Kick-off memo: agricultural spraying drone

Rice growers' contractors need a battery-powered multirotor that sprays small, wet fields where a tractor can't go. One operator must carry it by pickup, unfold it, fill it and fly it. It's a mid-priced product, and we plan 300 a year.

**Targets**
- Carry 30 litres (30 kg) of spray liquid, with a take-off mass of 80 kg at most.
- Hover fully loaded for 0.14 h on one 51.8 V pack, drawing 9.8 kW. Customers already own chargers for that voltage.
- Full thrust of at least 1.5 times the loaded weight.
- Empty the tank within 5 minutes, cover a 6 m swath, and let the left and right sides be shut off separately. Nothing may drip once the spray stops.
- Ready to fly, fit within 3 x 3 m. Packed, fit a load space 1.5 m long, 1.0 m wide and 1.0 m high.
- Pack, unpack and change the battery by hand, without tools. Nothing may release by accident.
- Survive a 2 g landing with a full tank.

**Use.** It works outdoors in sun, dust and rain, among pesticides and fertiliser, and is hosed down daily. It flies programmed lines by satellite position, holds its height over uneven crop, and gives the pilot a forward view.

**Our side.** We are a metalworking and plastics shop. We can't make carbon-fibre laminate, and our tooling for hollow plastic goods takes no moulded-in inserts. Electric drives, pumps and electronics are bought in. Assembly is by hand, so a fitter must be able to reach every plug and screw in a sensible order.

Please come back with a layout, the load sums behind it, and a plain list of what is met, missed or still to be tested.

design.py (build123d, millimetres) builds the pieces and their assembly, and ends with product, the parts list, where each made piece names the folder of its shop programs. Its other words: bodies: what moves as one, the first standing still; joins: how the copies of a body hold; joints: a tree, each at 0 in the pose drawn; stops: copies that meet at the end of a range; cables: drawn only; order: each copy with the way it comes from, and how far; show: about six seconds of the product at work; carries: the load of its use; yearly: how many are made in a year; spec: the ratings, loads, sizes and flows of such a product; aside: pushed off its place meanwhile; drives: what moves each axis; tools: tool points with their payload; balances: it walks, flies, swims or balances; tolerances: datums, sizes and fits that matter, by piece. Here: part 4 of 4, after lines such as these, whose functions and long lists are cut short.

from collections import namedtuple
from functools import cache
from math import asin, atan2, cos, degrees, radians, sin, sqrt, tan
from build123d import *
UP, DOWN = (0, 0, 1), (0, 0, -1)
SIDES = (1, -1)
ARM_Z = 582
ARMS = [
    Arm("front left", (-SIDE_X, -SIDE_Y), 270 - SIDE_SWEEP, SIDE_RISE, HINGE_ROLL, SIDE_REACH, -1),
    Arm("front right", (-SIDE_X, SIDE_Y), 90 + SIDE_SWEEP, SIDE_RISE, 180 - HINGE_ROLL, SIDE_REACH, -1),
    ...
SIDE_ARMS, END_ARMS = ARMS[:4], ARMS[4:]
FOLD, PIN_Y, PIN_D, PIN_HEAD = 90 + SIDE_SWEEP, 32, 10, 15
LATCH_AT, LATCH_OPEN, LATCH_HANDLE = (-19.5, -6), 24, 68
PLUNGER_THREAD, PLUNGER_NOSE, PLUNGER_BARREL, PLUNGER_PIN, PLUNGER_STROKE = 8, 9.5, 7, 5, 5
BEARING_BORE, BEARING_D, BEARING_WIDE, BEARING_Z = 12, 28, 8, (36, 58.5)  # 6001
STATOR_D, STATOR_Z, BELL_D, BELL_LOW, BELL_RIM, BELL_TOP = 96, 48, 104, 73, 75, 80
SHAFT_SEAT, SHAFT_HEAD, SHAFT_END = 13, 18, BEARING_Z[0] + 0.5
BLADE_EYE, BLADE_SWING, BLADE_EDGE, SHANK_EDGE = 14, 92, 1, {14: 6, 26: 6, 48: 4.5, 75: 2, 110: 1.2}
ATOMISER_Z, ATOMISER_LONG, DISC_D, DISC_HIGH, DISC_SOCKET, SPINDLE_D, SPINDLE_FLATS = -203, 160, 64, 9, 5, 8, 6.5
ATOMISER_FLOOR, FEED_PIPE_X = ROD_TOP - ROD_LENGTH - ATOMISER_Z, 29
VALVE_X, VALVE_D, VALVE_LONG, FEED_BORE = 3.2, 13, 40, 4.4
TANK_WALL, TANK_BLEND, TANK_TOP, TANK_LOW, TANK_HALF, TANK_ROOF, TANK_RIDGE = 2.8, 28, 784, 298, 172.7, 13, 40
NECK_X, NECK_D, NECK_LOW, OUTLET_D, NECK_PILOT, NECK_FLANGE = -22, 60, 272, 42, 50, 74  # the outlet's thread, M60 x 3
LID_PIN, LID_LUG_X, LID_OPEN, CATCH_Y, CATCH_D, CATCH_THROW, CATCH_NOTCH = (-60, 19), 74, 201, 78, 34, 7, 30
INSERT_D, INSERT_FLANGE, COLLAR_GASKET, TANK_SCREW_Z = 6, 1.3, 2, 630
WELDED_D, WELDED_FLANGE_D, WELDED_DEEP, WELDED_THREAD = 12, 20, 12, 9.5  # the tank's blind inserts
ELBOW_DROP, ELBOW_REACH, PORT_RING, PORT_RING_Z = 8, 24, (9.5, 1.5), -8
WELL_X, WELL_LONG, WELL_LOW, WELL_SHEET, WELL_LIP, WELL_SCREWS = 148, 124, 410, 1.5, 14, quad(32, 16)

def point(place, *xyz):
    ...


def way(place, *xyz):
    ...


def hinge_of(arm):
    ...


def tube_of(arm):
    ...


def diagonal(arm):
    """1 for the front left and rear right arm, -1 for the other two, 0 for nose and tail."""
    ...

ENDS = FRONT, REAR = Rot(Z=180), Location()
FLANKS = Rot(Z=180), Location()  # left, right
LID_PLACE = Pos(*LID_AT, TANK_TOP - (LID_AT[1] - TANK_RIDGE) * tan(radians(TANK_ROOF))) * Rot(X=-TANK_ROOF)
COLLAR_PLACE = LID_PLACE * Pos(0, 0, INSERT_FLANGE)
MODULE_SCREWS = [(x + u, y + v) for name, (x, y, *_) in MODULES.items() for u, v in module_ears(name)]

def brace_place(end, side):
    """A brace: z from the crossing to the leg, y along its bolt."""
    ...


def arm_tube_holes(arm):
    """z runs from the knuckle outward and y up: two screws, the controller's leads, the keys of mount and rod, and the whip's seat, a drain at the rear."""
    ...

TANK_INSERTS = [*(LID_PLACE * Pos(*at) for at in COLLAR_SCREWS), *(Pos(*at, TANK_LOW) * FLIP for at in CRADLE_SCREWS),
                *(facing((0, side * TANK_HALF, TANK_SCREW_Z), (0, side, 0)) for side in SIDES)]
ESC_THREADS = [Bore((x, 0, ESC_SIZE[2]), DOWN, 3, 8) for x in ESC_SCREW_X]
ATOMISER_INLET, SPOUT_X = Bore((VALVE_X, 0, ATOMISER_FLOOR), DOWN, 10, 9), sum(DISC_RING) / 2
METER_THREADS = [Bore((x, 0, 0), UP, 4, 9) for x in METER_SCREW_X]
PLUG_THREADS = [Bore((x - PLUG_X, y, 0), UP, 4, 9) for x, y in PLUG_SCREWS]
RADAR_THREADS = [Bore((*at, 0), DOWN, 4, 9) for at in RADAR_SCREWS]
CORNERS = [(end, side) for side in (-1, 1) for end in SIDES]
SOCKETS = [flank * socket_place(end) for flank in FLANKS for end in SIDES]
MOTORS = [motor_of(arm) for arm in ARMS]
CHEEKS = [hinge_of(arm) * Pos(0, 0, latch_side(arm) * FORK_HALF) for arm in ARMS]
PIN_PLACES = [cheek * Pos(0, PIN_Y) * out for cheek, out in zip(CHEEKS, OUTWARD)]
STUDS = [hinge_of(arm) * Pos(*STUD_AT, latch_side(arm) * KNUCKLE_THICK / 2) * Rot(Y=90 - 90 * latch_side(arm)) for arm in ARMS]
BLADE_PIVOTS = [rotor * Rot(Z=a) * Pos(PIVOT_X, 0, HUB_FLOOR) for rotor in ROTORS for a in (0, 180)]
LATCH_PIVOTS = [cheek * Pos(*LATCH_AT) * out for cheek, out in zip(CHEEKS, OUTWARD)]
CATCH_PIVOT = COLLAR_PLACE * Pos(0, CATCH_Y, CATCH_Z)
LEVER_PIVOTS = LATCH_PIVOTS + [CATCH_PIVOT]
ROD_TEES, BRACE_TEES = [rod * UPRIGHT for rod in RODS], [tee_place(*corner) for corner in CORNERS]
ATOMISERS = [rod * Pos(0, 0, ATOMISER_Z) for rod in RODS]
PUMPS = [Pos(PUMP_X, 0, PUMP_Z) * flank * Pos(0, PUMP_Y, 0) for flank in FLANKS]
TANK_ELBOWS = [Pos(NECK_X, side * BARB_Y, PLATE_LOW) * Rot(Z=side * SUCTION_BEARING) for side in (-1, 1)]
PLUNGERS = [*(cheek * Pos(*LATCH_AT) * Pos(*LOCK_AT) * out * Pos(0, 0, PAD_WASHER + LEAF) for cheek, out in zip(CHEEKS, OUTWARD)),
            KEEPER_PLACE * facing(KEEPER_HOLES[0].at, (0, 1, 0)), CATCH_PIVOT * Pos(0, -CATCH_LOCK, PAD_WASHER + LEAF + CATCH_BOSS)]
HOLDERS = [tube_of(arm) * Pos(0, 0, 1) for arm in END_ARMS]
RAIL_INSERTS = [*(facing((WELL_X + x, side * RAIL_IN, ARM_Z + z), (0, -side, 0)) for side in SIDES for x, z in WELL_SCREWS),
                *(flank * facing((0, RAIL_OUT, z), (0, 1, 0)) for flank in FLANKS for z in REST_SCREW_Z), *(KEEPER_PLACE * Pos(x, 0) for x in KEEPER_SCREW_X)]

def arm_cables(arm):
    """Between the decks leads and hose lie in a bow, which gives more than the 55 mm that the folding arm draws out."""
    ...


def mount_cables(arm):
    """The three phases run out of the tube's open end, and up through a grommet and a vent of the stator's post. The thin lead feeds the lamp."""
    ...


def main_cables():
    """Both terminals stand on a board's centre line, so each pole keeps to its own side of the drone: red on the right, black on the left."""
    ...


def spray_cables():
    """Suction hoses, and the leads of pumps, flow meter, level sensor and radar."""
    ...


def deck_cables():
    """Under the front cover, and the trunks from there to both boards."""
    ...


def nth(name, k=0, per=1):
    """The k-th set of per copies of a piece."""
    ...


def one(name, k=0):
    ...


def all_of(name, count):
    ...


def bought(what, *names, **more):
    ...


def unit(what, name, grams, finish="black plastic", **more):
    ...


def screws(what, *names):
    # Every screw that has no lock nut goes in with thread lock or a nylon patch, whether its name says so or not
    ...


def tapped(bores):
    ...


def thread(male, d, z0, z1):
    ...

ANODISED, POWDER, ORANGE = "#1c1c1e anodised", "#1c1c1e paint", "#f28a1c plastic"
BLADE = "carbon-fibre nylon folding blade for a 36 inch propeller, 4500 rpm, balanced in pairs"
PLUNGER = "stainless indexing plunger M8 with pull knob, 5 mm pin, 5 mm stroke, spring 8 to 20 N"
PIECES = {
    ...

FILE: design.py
    **unit(BLADE + ", anticlockwise", "CCW blade", 95, "#303032 plastic"),
    **unit(BLADE + ", clockwise", "CW blade", 95, "#303032 plastic"),
    **unit(PLUNGER, "Plunger body", 6, "blackened steel", material="stainless steel 303", threads=thread(True, PLUNGER_THREAD, 0, -PLUNGER_NOSE)),
    **unit(PLUNGER, "Plunger pin", 5, ORANGE, material="stainless steel 303"),
    **unit("spring-loaded anti-drip check valve, opens at 0.3 bar, FKM seals, 8 mm push-in to M10", "Anti-drip valve", 7, material="PP", threads=thread(True, ATOMISER_INLET.d, 0, -8)),
    **unit("potted sensorless speed controller, 61 V 80 A, 150 A peak, CAN and PWM, with 6 mm2 leads", "Speed controller", 150, threads=tapped(ESC_THREADS)),
    **unit("LED navigation lamp, red, 12 V 1 W", "Red lamp", 20, "#ff9a84 plastic"),
    **unit("LED navigation lamp, green, 12 V 1 W", "Green lamp", 20, "#dcffdc plastic"),
    **unit("lithium battery pack in a hard case, 14S 51.8 V 28 Ah, with protection board, thermistor and power switch", "Battery", 10000, "#77777f plastic"),
    **unit("floating anti-spark blade connector socket, 60 V 500 A, with four 25 mm2 leads", "Battery socket", 190, threads=tapped(PLUG_THREADS)),
    **unit("terrain-following radar, 12-60 V 4 W, CAN, IP67", "Height radar", 260, threads=tapped(RADAR_THREADS)),
    **unit("two-channel flow meter with four outlets, 5 V, CAN", "Flow meter", 110, threads=tapped(METER_THREADS)),
    **unit("flight controller with IMU and dual RTK receiver, 5 V 3 W", "Flight controller", 90),
    **unit("power module, 60 V to 12 V and 5 V, 60 W", "Power module", 60),
    **unit("two-channel CAN bus hub, 12 V", "Bus hub", 45),
    **unit("2.4 GHz control and video radio with fan, 12 V 6 W", "Radio", 75),
    **unit("pilot's camera, 12 V 2 W", "Camera", 25),
    **unit("helical GNSS antenna with M12 stud", "Antenna", 30, threads=thread(True, 12, 0, -12)),
    **unit("2.4 GHz rubber whip antenna with push-in foot for an 8 mm hole", "Whip antenna", 18, "black rubber", material="rubber EPDM"),  # over a copper dipole
    **unit("self-adhesive capacitive liquid level sensor, 5 V, CAN", "Level sensor", 12, "white plastic"),
    **unit("tank strainer, 50 mesh, with EPDM sealing flange", "Strainer", 9, "white plastic", material="rubber EPDM"),  # the basket is PP
    **unit("swivel hose elbow with sealing ring, M12 to 10 mm barb", "Hose elbow", 6, material="PP", threads=thread(True, 12, 0, 8)),
    **unit("blind spin-weld insert, HDPE with a moulded-in stainless M4 nut", "Tank insert", 4, "white plastic", material="HDPE", threads=thread(False, 4, INSERT_FLANGE, -WELDED_THREAD)),
    **unit("flush rivet nut M4", "Rail insert", 1.2, "stainless steel", material="stainless steel 304", threads=thread(False, 4, 0, 10)),
    **unit("knurled pin 3 x 10", "Lid pin", 0.5, "stainless steel", material="stainless steel 316"),  # drawn without its knurl
    **unit("duckbill vent valve for a 6 mm hole", "Vent valve", 0.3, "black rubber", material="rubber FKM"),
    **unit("cable tie 140 x 3.6, UV-proof", "Brace tie", 0.4, "white plastic", material="PA6", flexible=True),
    **unit("cable tie 200 x 3.6, UV-proof", "Leg tie", 0.6, "white plastic", material="PA6", flexible=True),
    **unit("self-adhesive vent membrane 70 x 16", "Vent membrane", 1, material="felt"),  # PTFE on a nonwoven backing
    **unit("split membrane grommet for a 25 mm hole in 2 mm sheet", "Grommet", 3, "black rubber", material="rubber EPDM"),
    **unit("grommet for a 14 mm hole in 2 mm sheet", "Small grommet", 1, "black rubber", material="rubber EPDM"),
    **unit("split slide-in cable entry with four membranes, 22 x 37", "Cable entry", 8, "black rubber", material="rubber EPDM"),
    **unit("self-adhesive cable clip for a 22 mm bundle, UV-proof", "Lead clip", 4, material="PA6"),
    **unit("bearing preload wave spring 22 x 27, 2.5 free, 40 N at 1", "Preload spring", 0.5, "stainless steel", material="stainless spring steel 301", flexible=True),  # drawn flat
    **unit("conical spring washer M8, DIN 6796, 2.6 free", "Pin disc spring", 3, "blackened steel", material="stainless spring steel 301"),  # drawn flat
    **unit("light wave spring 10.5 x 20, 1.8 free, 45 N at 0.7", "Wave spring", 0.4, "stainless steel", material="stainless spring steel 301", flexible=True),  # drawn flat
    **unit("rubber skid sleeve 24 x 31 x 40", "Foot pad", 12, "black rubber", material="rubber EPDM"),
    **unit("flanged plain bush 10 x 12 x 12, PTFE lined", "Hinge bush", 5, "bronze", material="phosphor bronze"),
    **unit("large washer M6, ISO 7093", "Pivot washer", 3, "blackened steel", material="stainless steel 304"),
    **unit("large washer M5, ISO 7093", "Shaft washer", 1.5, "stainless steel", material="stainless steel 304"),
    **bought("BEARING 6001", "Bearing outer ring", "Bearing inner ring"),  # sealed, with C3 clearance; balls left out
    **bought("NYLON M10", "Friction washer", finish="black plastic"),
    **bought("ORING 9.5x1.5", "Port O-ring", material="rubber FKM"),
    **bought("INSERT M6x10", "Catch insert"),
    **bought("RIVET 4x4", "Shield rivet", material="aluminium 5052-H32", finish=ANODISED),
    **screws("CLINCH M3", "Clinch nut"),
    **screws("STANDOFF M3x8", "Standoff"),
    **screws("ISO7380 M3x8", "Board screw", "Cover screw", "Module screw", "Controller screw"),
    **screws("ISO7380 M4x6", "Tube screw"),
    **screws("ISO7380 M4x10", "Socket screw", "Disc screw, thread lock", "Collar screw", "Cradle screw", "Well screw"),
    **screws("ISO7380 M4x16", "Atomiser screw"),
    **screws("ISO7380 M4x20", "Tank screw", "Rest screw"),
    **screws("ISO7380 M5x10", "Deck screw, thread lock", "Shaft screw, thread lock"),
    **screws("ISO7380 M6x20", "Pivot screw, thread lock"),
    **screws("ISO7380 M6x30", "Stud screw, thread lock"),
    **screws("ISO4762 M4x8", "Guard screw"),
    **screws("ISO4762 M4x10", "Motor screw, thread lock"),
    **screws("ISO4762 M4x16", "Mount screw", "Ear bolt"),
    **screws("ISO4762 M4x30", "Brace bolt", "Radar screw", "Keeper screw", "Hub screw, thread lock"),
    **screws("ISO4762 M4x40", "Tee bolt"),
    **screws("ISO4762 M4x45", "Rod bolt"),
    **screws("ISO4762 M5x20", "Fork screw"),
    **screws("ISO4762 M5x65", "Leg bolt"),
    **screws("ISO4762 M5x70", "Stub screw"),
    **screws("ISO4762 M5x75", "Rail bolt"),
    **screws("ISO10511 M4", "Brace nut", "Rod nut"),
    **screws("ISO7040 M5", "Rail nut", "Leg nut"),
    **screws("ISO7040 M8", "Pin nut"),
    **screws("ISO4035 M12", "Antenna nut"),
}

TUBES = ["Long arm tube A-1", *all_of("Long arm tube B", 2), "Long arm tube A-2", *all_of("Short arm tube", 2)]
LAMPS = all_of("Red lamp", 2) + all_of("Green lamp", 4)
BLADES = [nth("CCW blade" if arm.spin > 0 else "CW blade", sum(a.spin == arm.spin for a in ARMS[:k]), 2) for k, arm in enumerate(ARMS)]
bodies, joins, joints, stops, drives = {"frame": []}, [], [], [], []


def hinge(name, on, copies, place, axis=UP, moves=None, **more):
    bodies[moves or name] = copies
    joints.append({"name": name, "type": "hinge", "on": on, "moves": moves or name, "at": list(place.position), "axis": list(way(place, *axis)), **more})


def plunger(name, on, k):
    bodies[name] = nth("Plunger pin", k)
    joints.append({"name": name, "type": "slide", "on": on, "moves": name, "at": list(PLUNGERS[k].position), "axis": list(way(PLUNGERS[k], *UP)),
                   "range": [0, PLUNGER_STROKE], "holds_by": [one("Plunger body", k), one("Plunger pin", k)]})


def put(copies, direction=UP, travel=40, place=Location()):
    return {"put": [copies] if isinstance(copies, str) else copies, "from": list(way(place, *direction)), "travel": travel}


def group(name, first, steps, direction, travel, place=Location()):
    return [{"group": name, "steps": [{"put": [first]}, *steps]}, put("@" + name, direction, travel, place)]


def unlocked(arm):
    """The latch's lock pulled, and on nose and tail the blade holder turned up."""
    return {f"{arm.name} lock": PLUNGER_STROKE} | ({f"{arm.name} holder": 180} if arm in END_ARMS else {})


def stowed(arm, turns=0):
    """The latch open and both blades swung toward the root, as before folding."""
    return {f"{arm.name} latch": -LATCH_OPEN, f"{arm.name} blade 1": 90, f"{arm.name} blade 2": -90, f"{arm.name} rotor": 360 * turns + 8 * diagonal(arm) * arm.spin}


for k, arm in enumerate(ARMS):
    body, rotor, latch, fold = (f"{arm.name} {what}" for what in ("arm", "rotor", "latch", "fold"))
    fixed = [TUBES[k], LAMPS[k], *(c for name, per in (("Knuckle", 1), ("Hinge bush", 2), ("Latch stud", 1), ("Stud screw, thread lock", 1), ("Tube screw", 2), ("Upper mount", 1), ("Lower mount", 1),
             ("Mount screw", 6), ("Speed controller", 1), ("Stator post", 1), ("Motor screw, thread lock", 4), ("Motor stator", 1), ("Bearing outer ring", 2),
             ("Controller screw", 2), ("Small grommet", 1), ("Preload spring", 1)) for c in nth(name, k, per))]
    turning = [c for name, per in (("Motor rotor", 1), ("Motor bell", 1), ("Motor shaft", 1), ("Bearing inner ring", 2), ("Bearing spacer", 1), ("Shaft washer", 1), ("Shaft screw, thread lock", 1),
               ("Propeller hub", 1), ("Hub plate", 1), ("Hub screw, thread lock", 4), ("Pivot sleeve", 2), ("Friction washer", 2), ("Wave spring", 2), ("Pivot screw, thread lock", 2)) for c in nth(name, k, per)]
    hinge(latch, "frame", [one("Latch", k), one("Plunger body", k)], CHEEKS[k] * Pos(*LATCH_AT), range=[-LATCH_OPEN, 0],
          after={f"{arm.name} lock": PLUNGER_STROKE}, holds_by=[one("Plunger pin", k), one("Fork", k)])
    plunger(f"{arm.name} lock", latch, k)
    # The latch holds the open arm; folded, it is kept by the friction of its pinched fork, and a side arm by its clip too.
    hinge(fold, "frame", fixed, hinge_of(arm) * Pos(0, PIN_Y), moves=body, range=[0, FOLD], after=unlocked(arm) | stowed(arm), holds_by=[one("Latch", k), one("Latch stud", k)])
    hinge(rotor, body, turning, MOTORS[k] * Pos(0, 0, BEARING_Z[1]), (0, 0, arm.spin))
    for i in (0, 1):  # friction holds a blade at rest, and its own spin in flight
        hinge(f"{arm.name} blade {i + 1}", rotor, [BLADES[k][i]], BLADE_PIVOTS[2 * k + i], range=[-BLADE_SWING, BLADE_SWING], holds_by=[one("Wave spring", 2 * k + i), BLADES[k][i]])
    stops += [*({"joint": fold, "at": at, "between": [one("Knuckle", k), one("Fork", k)]} for at in (0, FOLD)),
              {"joint": latch, "at": 0, "between": [one("Latch", k), one("Latch stud", k)]},
              {"joint": latch, "at": -LATCH_OPEN, "between": [one("Latch", k), one("Hinge pin", k)]}]
    drives.append({"joint": rotor, "by": [one("Motor stator", k), one("Motor rotor", k)], "rated": 4, "peak": 10, "speed": 4500 * 6})
    joins += [[TUBES[k], one("Knuckle", k), "glue"], *([c, one("Knuckle", k), "press"] for c in nth("Hinge bush", k, 2)),
              *([one(half, k), TUBES[k], "clamp"] for half in ("Upper mount", "Lower mount")),
              [LAMPS[k], one("Upper mount", k), "glue"],
              [one("Motor stator", k), one("Stator post", k), "glue"], [one("Motor rotor", k), one("Motor bell", k), "glue"], [one("Motor shaft", k), one("Motor bell", k), "press"],
              [one("Bearing outer ring", 2 * k + 1), one("Stator post", k), "press"]]
    if arm in SIDE_ARMS:
        fixed += [c for name, per in (("Mount guard", 1), ("Guard screw", 2), ("Rod clamp", 2), ("Ear bolt", 1), ("Rod bolt", 1), ("Rod nut", 2), ("Rod sleeve", 1),
                  ("Drop rod", 1), ("Atomiser motor", 1), ("Anti-drip valve", 1), ("Atomiser screw", 2)) for c in nth(name, k, per)]
        hinge(f"{arm.name} atomiser", body, [one(name, k) for name in ("Atomiser spindle", "Atomiser disc", "Disc screw, thread lock")], ATOMISERS[k] * Pos(0, 0, -ATOMISER_LONG))
        drives.append({"joint": f"{arm.name} atomiser", "by": [one("Atomiser motor", k), one("Atomiser spindle", k)], "rated": 0.09, "peak": 0.18, "speed": 16000 * 6})
        joins += [[c, TUBES[k], "clamp"] for c in nth("Rod clamp", k, 2)]
    else:
        hinge(f"{arm.name} holder", body, nth("Blade holder", k - 4), HOLDERS[k - 4], DOWN, holds_by=[one("Blade holder", k - 4), TUBES[k]])
    if arm in ARMS[:2]:
        fixed.append(one("Whip antenna", k))
        joins.append([one("Whip antenna", k), TUBES[k], "snap"])

for k, name in enumerate(("left pump", "right pump")):
    hinge(name, "frame", nth("Pump shaft", k), PUMPS[k], (0, 1, 0))
    drives.append({"joint": name, "by": [one("Pump", k), one("Pump shaft", k)], "rated": 0.15, "peak": 0.3, "speed": 3000 * 6})

hinge("lid catch", "frame", ["Lid catch-1", one("Plunger body", len(ARMS) + 1)], CATCH_PIVOT,
      after={"lid catch lock": PLUNGER_STROKE}, holds_by=[one("Plunger pin", len(ARMS) + 1), "Tank lid-1"])
plunger("lid catch lock", "lid catch", len(ARMS) + 1)
hinge("lid", "frame", ["Tank lid-1", "Lid seal-1", "Vent valve-1"], COLLAR_PLACE * Pos(0, *LID_PIN), (1, 0, 0), range=[0, LID_OPEN], after={"lid catch lock": PLUNGER_STROKE, "lid catch": 180}, holds_by=["Lid catch-1", "Tank lid-1"])
plunger("battery lock", "frame", len(ARMS))
bodies["battery"] = ["Battery-1"]
joints.append({"name": "battery", "type": "slide", "on": "frame", "moves": "battery", "at": [WELL_X, 0, ARM_Z], "axis": list(UP), "range": [0, 280], "comes_out": True,
               "after": {"battery lock": PLUNGER_STROKE}, "holds_by": [one("Plunger pin", len(ARMS)), "Battery-1"]})
joins += [*([c, one("Lower deck", k // 4), "press"] for name in ("Clinch nut", "Standoff") for k, c in enumerate(all_of(name, 8))),  # clinched
          *([c, "Rear deck-1" if k < 4 else "Front deck-1", "press"] for k, c in enumerate(all_of("Clinch nut", 28)[8:])),  # clinched
          *([c, one("Lower deck", k), "glue"] for k in (0, 1) for c in (one("Bulkhead", k), *nth("Cheek panel", k, 2), one("Belly gasket", k))),
          *([c, one("Belly gasket", k // 2), "glue"] for k, c in enumerate(all_of("Cable entry", 4))),
          *([one("Vent membrane", 2 + k), one("Belly cover", k), "glue"] for k in (0, 1)),
          *([c, "Battery well-1", "glue"] for c in all_of("Battery pad", 2)), *([one("Lead clip", k), one("Side rail", 1 - k), "glue"] for k in (0, 1)),
          *([c, "Front cover-1", "glue"] for c in all_of("Vent membrane", 2)), ["Level sensor-1", "Pump cradle-1", "glue"],  # self-adhesive
          *([c, "Tank-1", "weld"] for c in ("Tank neck-1", *all_of("Tank insert", len(TANK_INSERTS)))),
          *([c, one("Arm rest", k // 2), "glue"] for k, c in enumerate(all_of("Arm clip", 4))),
          *([c, one("Landing loop", k // 2), "press"] for k, c in enumerate(all_of("Foot pad", 4))),  # stretched over the tube
          *([c, on, "tie"] for name, on in (("Brace tie", "Brace-2"), ("Leg tie", "Landing loop-1")) for c in all_of(name, 2)),
          *([one("Rail insert", k), one("Side rail", at.position.Y > 0), "crimp"] for k, at in enumerate(RAIL_INSERTS)),
          *([c, sheet, "stake"] for k, c in enumerate(all_of("Shield rivet", 4)) for sheet in ("Pump cradle-1", one("Pump shield", k // 2))),
          ["Catch insert-1", "Filler collar-1", "press"],  # knurled and set hot
          ["Window gasket-1", "Nose window-1", "glue"],  # self-adhesive
          ["Lid seal-1", "Tank lid-1", "press"], ["Vent valve-1", "Tank lid-1", "snap"], *([c, "Filler collar-1", "press"] for c in all_of("Lid pin", 2))]

OUT, BACK, ACROSS, AGAINST = (1, 0, 0), (-1, 0, 0), (0, 1, 0), (0, -1, 0)


def pivot_steps(k, leaf, place, **swung_in):
    return [put(copy, UP, 30, place) | (swung_in if copy == leaf else {}) for copy in (one("Pivot sleeve", k), one("Friction washer", k), leaf, one("Wave spring", k))]


def lever_steps(k, leaf, **swung_in):
    place = LEVER_PIVOTS[k]
    return [*pivot_steps(12 + k, leaf, place, **swung_in), put(one("Pivot washer", k), UP, 30, place), put(one("Pivot screw, thread lock", 12 + k), UP, 30, place)]


def plunger_step(k):
    return put([one("Plunger body", k), one("Plunger pin", k)], UP, 30, PLUNGERS[k])


def tee_steps(place, halves, bolts, nuts):
    return [put(halves[0], UP, 30, place), put(halves[1], DOWN, 30, place), put(bolts, UP, 60, place), put(nuts, DOWN, 30, place)]


def frame_steps():
    nuts = all_of("Clinch nut", 28)
    return [{"put": ["Lower deck-1"]}, put(all_of("Side rail", 2)), put("Lower deck-2", DOWN), put(nuts[:8]), put(all_of("Standoff", 8)), put(all_of("Grommet", 10) + all_of("Small grommet", 10)[6:]),
            put([c for name in ("Left root block", "Right root block", "End root block") for c in all_of(name, 2)], UP, 80), put(nth("Deck screw, thread lock", 0, 24), DOWN),
            put(all_of("Rail spacer", 8), UP, 80), put(all_of("Cheek panel", 4), UP, 80),
            *(step for k in (0, 1) for step in group(f"bulkhead {k + 1}", one("Bulkhead", k), [put(nth("Grommet", 6 + k, 2), OUT)], UP, 80)),
            *group("front deck", "Front deck-1", [put(nuts[12:], DOWN), put(nth("Grommet", 5, 2))], UP, 40),
            *group("rear deck", "Rear deck-1", [put(nuts[8:12], DOWN), put("Battery socket-1"), put(all_of("Socket screw", 2), DOWN)], UP, 40),
            put(nth("Deck screw, thread lock", 1, 24)), put(all_of("Rail bolt", 8), UP, 90), put(all_of("Rail nut", 8), DOWN),
            put(all_of("Distribution board", 2), DOWN), put(all_of("Board screw", 8), DOWN),
            *(put(one("Rail insert", k), UP, 20, at) for k, at in enumerate(RAIL_INSERTS)), put(all_of("Lead clip", 2), DOWN),
            put("Battery keeper-1"), put(all_of("Keeper screw", 2)), plunger_step(len(ARMS))]


def gear_steps():
    steps = []
    for k, flank in enumerate(FLANKS):
        loop = one("Landing loop", k)
        steps.append(put(nth("Leg spacer", k, 4), ACROSS, 30, flank))
        steps += group(f"loop {k + 1}", loop, [*({"put": [c], "along": loop} for c in nth("Foot pad", k, 2)),
                       *(put(one("Leg socket", i), UP, 80, SOCKETS[i]) for i in (2 * k, 2 * k + 1))], ACROSS, 60, flank)
        steps.append(put(nth("Leg bolt", k, 4), ACROSS, 80, flank))
        steps += [{"put": nth("Leg nut", 2 * k + i, 2), "path": [list(way(flank, 0, -15, 0)), list(way(flank, -60 * end, 0, 0))]} for i, end in enumerate(SIDES)]
    return steps


def brace_steps():
    braces = [put(one("Brace", k), UP, 40, brace_place(*c)) for k, c in enumerate(CORNERS)]
    steps = group("cross", "Brace cross-1", [*braces, put("Height radar-1", DOWN), put(all_of("Radar screw", 4))], DOWN, 40)
    for k, place in enumerate(BRACE_TEES):
        steps += tee_steps(place, [one("Left brace tee", k), one("Right brace tee", k)], [one("Tee bolt", k), one("Brace bolt", k)], nth("Brace nut", k, 2))
    return [*steps, {"put": all_of("Brace tie", 2) + all_of("Leg tie", 2), "in_place": "tied"}]


def arm_steps(k, arm):
    motor, joint = MOTORS[k], hinge_of(arm)
    lower, upper = ([one("Bearing outer ring", 2 * k + i), one("Bearing inner ring", 2 * k + i)] for i in (0, 1))
    bell = group(f"{arm.name} bell", one("Motor bell", k), [put(one("Motor shaft", k), UP, 60, motor), put(one("Motor rotor", k), DOWN, 50, motor)], UP, 60, motor)
    drive = group(f"{arm.name} drive", one("Stator post", k), [put(upper, DOWN, 50, motor), put(one("Motor stator", k), UP, 40, motor), *bell,
                  *(put(c, DOWN, 70, motor) for c in (one("Bearing spacer", k), lower, one("Shaft washer", k), one("Shaft screw, thread lock", k), one("Preload spring", k))),
                  *group(f"{arm.name} mount", one("Upper mount", k), [put(one("Small grommet", k), UP, 20, motor)], DOWN, 70, motor),
                  *(put(c, DOWN, 70, motor) for c in (nth("Motor screw, thread lock", k, 4), one("Speed controller", k), LAMPS[k])), put(nth("Controller screw", k, 2), UP, 30, motor)],
                  UP, 60, motor)
    steps = [*(put(c, end, 20, joint) for c, end in zip(nth("Hinge bush", k, 2), (UP, DOWN))),
             *(put(one(name, k), UP, 40, STUDS[k]) for name in ("Latch stud", "Stud screw, thread lock")), put(TUBES[k], OUT, 70, motor),
             *([put(one("Blade holder", k - 4), OUT, arm.reach, motor)] if arm in END_ARMS else []),
             *(put(c, -Vector(h.along), 20, tube_of(arm)) for c, h in zip(nth("Tube screw", k, 2), arm_tube_holes(arm))),
             *drive, put(one("Lower mount", k), DOWN, 40, motor), put(nth("Mount screw", k, 6), DOWN, 40, motor)]
    if arm in ARMS[:2]:
        steps.append(put(one("Whip antenna", k), DOWN, 20, motor))
    if arm in SIDE_ARMS:
        steps += [put(one("Mount guard", k), DOWN, 30, motor), put(nth("Guard screw", k, 2), DOWN, 40, motor),
                  *group(f"{arm.name} rod", one("Drop rod", k), [put(one("Rod sleeve", k), UP, 50, motor),
                         {"group": f"{arm.name} head", "steps": [{"put": [one("Atomiser motor", k), one("Atomiser spindle", k)]}, put(one("Anti-drip valve", k), UP, 50, motor)]},
                         put(f"@{arm.name} head", DOWN, 60, motor),
                         *(put(c, side, 30, motor) for c, side in zip(nth("Atomiser screw", k, 2), (ACROSS, AGAINST))),
                         put(one("Atomiser disc", k), DOWN, 20, motor), put(one("Disc screw, thread lock", k), DOWN, 20, motor)], DOWN, 40, motor),
                  *tee_steps(ROD_TEES[k], nth("Rod clamp", k, 2), [one("Ear bolt", k), one("Rod bolt", k)], nth("Rod nut", k, 2))]
        root = [one("Fork", k), nth("Fork screw", k, 4)]
    else:
        root = [one("Root stub", k - 4), one("Fork", k), nth("Stub screw", k - 4, 4)]
    return [*(put(c, OUT, 110, joint) for c in root), *group(f"{arm.name} arm", one("Knuckle", k), steps, OUT, 60, joint),
            put(one("Hinge pin", k), UP, 80, PIN_PLACES[k]), *(put(one(name, k), DOWN, 20, PIN_PLACES[k]) for name in ("Pin disc spring", "Pin nut")),
            *lever_steps(k, one("Latch", k), turn={"at": list(LATCH_PIVOTS[k].position), "axis": list(way(joint, *UP)), "angle": 1 - LATCH_OPEN}), plunger_step(k)]


def cover_steps():
    cover_screws = all_of("Cover screw", 18)
    return [put(all_of("Belly gasket", 2), DOWN, 20), put(all_of("Cable entry", 4), DOWN, 20),
            *({"group": f"belly {k + 1}", "steps": [{"put": nth("Belly cover", k)}, put(one("Vent membrane", 2 + k), UP, 90)]} for k in (0, 1)),
            *({"put": [f"@belly {k + 1}"], "path": [[0, 0, -90], list(way(end, 850, 0, 0))]} for k, end in enumerate(ENDS)), put(cover_screws[:8], DOWN, 90),
            put([one(name) for name in ("Flight controller", "Power module", "Bus hub", "Radio", "Camera")]), put(all_of("Module screw", len(MODULE_SCREWS))), put(["Front gasket-1", "Rear gasket-1"], UP, 60),
            put("Nose window-1"), put(cover_screws[16:]), put("Window gasket-1"),
            {"group": "front cover", "steps": [{"put": ["Front cover-1"]}, put(all_of("Vent membrane", 2), DOWN, 90), put(all_of("Antenna", 2)), put(all_of("Antenna nut", 2), DOWN, 120)]},
            {"put": ["@front cover"], "path": [[0, 0, 30], [-60, 0, 200]]}, put("Rear cover-1", UP, 90), put(cover_screws[8:16], UP, 100)]


def tank_steps():
    cradle_screws = all_of("Cradle screw", 10)
    lid = group("filler", "Filler collar-1", [put("Catch insert-1", UP, 20, LID_PLACE)], UP, 30, LID_PLACE)
    lid += [put(all_of("Collar screw", 4), UP, 40, LID_PLACE), *group("lid", "Tank lid-1", [put("Lid seal-1", DOWN, 20, LID_PLACE), put("Vent valve-1", UP, 20, LID_PLACE)], UP, 30, LID_PLACE),
            put("Lid pin-1", OUT), put("Lid pin-2", BACK), *lever_steps(6, "Lid catch-1"), plunger_step(len(ARMS) + 1)]
    inserts = [put(one("Tank insert", k), UP, 20, at) for k, at in enumerate(TANK_INSERTS)]
    steps = group("tank", "Tank-1", [*inserts, put("Tank neck-1", DOWN), put("Collar gasket-1", UP, 20, LID_PLACE), *lid], UP, 560)
    shields = [step for k, flank in enumerate(FLANKS) for step in (put(one("Pump shield", k), ACROSS, 20, flank), put(nth("Shield rivet", k, 2), ACROSS, 20, flank))]
    pumps = [put([one("Pump", k), one("Pump shaft", k)], DOWN, 80) for k in (0, 1)]
    steps += group("pumps", "Pump cradle-1", [*shields, put("Level sensor-1", DOWN), *group("meter", "Flow meter-1", [put(all_of("Port O-ring", 2), DOWN)], UP, 40),
                   put(cradle_screws[4:6], DOWN), *pumps, put(cradle_screws[6:]), put(nth("Hose elbow", 1, 2), DOWN)], DOWN, 90)
    steps += [put(cradle_screws[:4], DOWN, 80), *group("outlet", "Outlet plate-1", [put("Strainer-1")], DOWN, 60),
              put("Outlet cap-1", DOWN, 60), put(all_of("Hose elbow", 2), DOWN)]
    for k, flank in enumerate(FLANKS):
        steps += group(f"rest {k + 1}", one("Arm rest", k), [put(nth("Arm clip", k, 2), OUT, 20)], ACROSS, 40, flank)
        steps.append(put([*nth("Rest screw", k, 2), one("Tank screw", k)], ACROSS, 30, flank))
    return [*steps, put("Battery well-1", DOWN, 70), put(nth("Well screw", 0, 4), AGAINST, 20), put(nth("Well screw", 1, 4), ACROSS, 20), put(all_of("Battery pad", 2))]


def propeller_steps(k):
    motor = MOTORS[k]
    return [put(one("Propeller hub", k), UP, 30, motor), *(step for i in (0, 1) for step in pivot_steps(2 * k + i, BLADES[k][i], motor)),
            put(one("Hub plate", k), UP, 30, motor), put(nth("Hub screw, thread lock", k, 4) + nth("Pivot screw, thread lock", k, 2), UP, 40, motor)]


def running(rotors, sprayers):
    return {drive["joint"]: 360 * (rotors if "rotor" in drive["joint"] else sprayers) for drive in drives}


product = {
    "name": "Six-rotor agricultural spraying drone, 30 L",
    "yearly": 300,
    "pieces": PIECES,
    "bodies": bodies,
    "joins": joins,
    "joints": joints,
    "stops": stops,
    "drives": drives,
    "balances": True,
    "tools": [{"on": "Tank-1", "at": [NECK_X - 40, 0, TANK_LOW], "payload_kg": 30}],
    "carries": [{"on": ["Tank-1"], "newtons": 300}],
    "tolerances": {"Stator post": {"general": "ISO 2768-mK", "features": [{"at": [0, 0, z + BEARING_WIDE / 2], "size": "JS6", "ra": 0.8} for z in BEARING_Z]},
                   "Motor bell": {"general": "ISO 2768-mK", "features": [{"at": [0, 0, BELL_RIM], "size": "H6"}]},
                   "Motor shaft": {"general": "ISO 2768-mK", "features": [{"at": [BEARING_BORE / 2, 0, STATOR_Z], "size": "js6", "ra": 0.8},
                                                                          {"at": [SHAFT_SEAT / 2, 0, BELL_RIM], "size": "js6"}]}},
    # Rails and what they feed
    #   51.8 V from the battery, whose protection board breaks a short: 200 A in loaded hover, 465 A at full speed, through the 500 A socket.
    #     A red and a black 25 mm2 lead run to each distribution board (102 A in hover, 233 A at full speed), onto 250 A terminals:
    #     plus is M8 and minus M6, so the ring lugs can't be swapped.
    #     Each board: three XT90 sockets, 31 A each in hover and 75 A at full speed, by two 6 mm2 leads through the arm to its speed controller,
    #     which drives the motor by three 6 mm2 leads (42 A in hover, 105 A at peak; bullet plugs under the motor) and gives the lamp 12 V;
    #     two XT30 (2+2) sockets on 10 A fuses for the atomisers; two more for the pumps (rear) or radar and power module (front).
    #   5 V, 0.5 A, from each board's own converter: two sensor sockets, which at the rear feed flow meter and level sensor.
    #     These are six-way JST JWPF, with two cavities of each plug blanked; the four-way plugs of speed controllers and trunks carry no supply,
    #     and each of a board's five has its own key code.
    #   12 V and 5 V, 5 A in all, from the power module: flight controller, hub, radio, camera, satellite antennas.
    #   A 2 mm coaxial lead from the radio through each front arm to its whip.
    #   Two CAN buses, by a bus trunk from the hub to each board. The flight bus reaches only the speed controllers. The spray bus reaches
    #     pumps, atomisers and radar by the two signal contacts of their XT30 (2+2), and both sensors.
    #   PWM throttle as a backup, by a pulse trunk from the flight controller to each board, and on in each speed controller's signal lead.
    #   Stopping: the radio disarms the motors, a controller stops when it loses both signals, the battery's switch cuts every rail.
    # The hoses are listed with the cables; both are drawn without plugs, lugs, ear clamps and the braided sleeve at each fold
    "cables": [*(cable for arm in ARMS for cable in arm_cables(arm) + mount_cables(arm)), *main_cables(), *spray_cables(), *deck_cables()],
    # Leads and hoses are drawn through each arm before its mount is shut, and plugged in from below before the belly covers go on
    "order": [*frame_steps(), *gear_steps(), *tank_steps(), *brace_steps(), *(step for k, arm in enumerate(ARMS) for step in arm_steps(k, arm)),
              *cover_steps(), *(step for k in range(len(ARMS)) for step in propeller_steps(k)), put("Battery-1", UP, 400) | {"aside": {one("Plunger pin", len(ARMS)): [0, PLUNGER_STROKE, 0]}}],
    "show": [{"light": True, "seconds": 0.3},
             {"move": running(2, 0), "seconds": 1, "steady": True},
             {"move": running(9, 10), "seconds": 2.5, "steady": True},
             {"move": {joint: travel for arm in ARMS for joint, travel in unlocked(arm).items()}, "seconds": 0.4},
             {"move": {joint: angle for arm in ARMS for joint, angle in stowed(arm, 9).items()}, "seconds": 0.8},
             {"move": {f"{arm.name} fold": FOLD for arm in ARMS[2:]}, "seconds": 1},
             {"move": {f"{arm.name} fold": FOLD for arm in ARMS[:2]}, "seconds": 1}],
    "spec": {"grams": 37800, "volts": 51.8, "watts": 9800, "run_hours": 0.14, "use": "outdoor", "rpm": 3400,
             "flows": [*({"of": "water", "bar": 0.05, "in": [NECK_X, 0, TANK_LOW + 30], "out": list(point(elbow, ELBOW_REACH - 2, 0, -ELBOW_DROP)), "bore": 6} for elbow in TANK_ELBOWS),
                       # between the two, hoses lead through pumps and meter
                       *({"of": "water", "bar": 1, "in": list(point(at, VALVE_X, 0, ATOMISER_FLOOR + VALVE_LONG - 16)), "out": list(point(at, SPOUT_X, 0, -ATOMISER_LONG - 2)), "bore": 4}
                         for at in ATOMISERS)]},
}
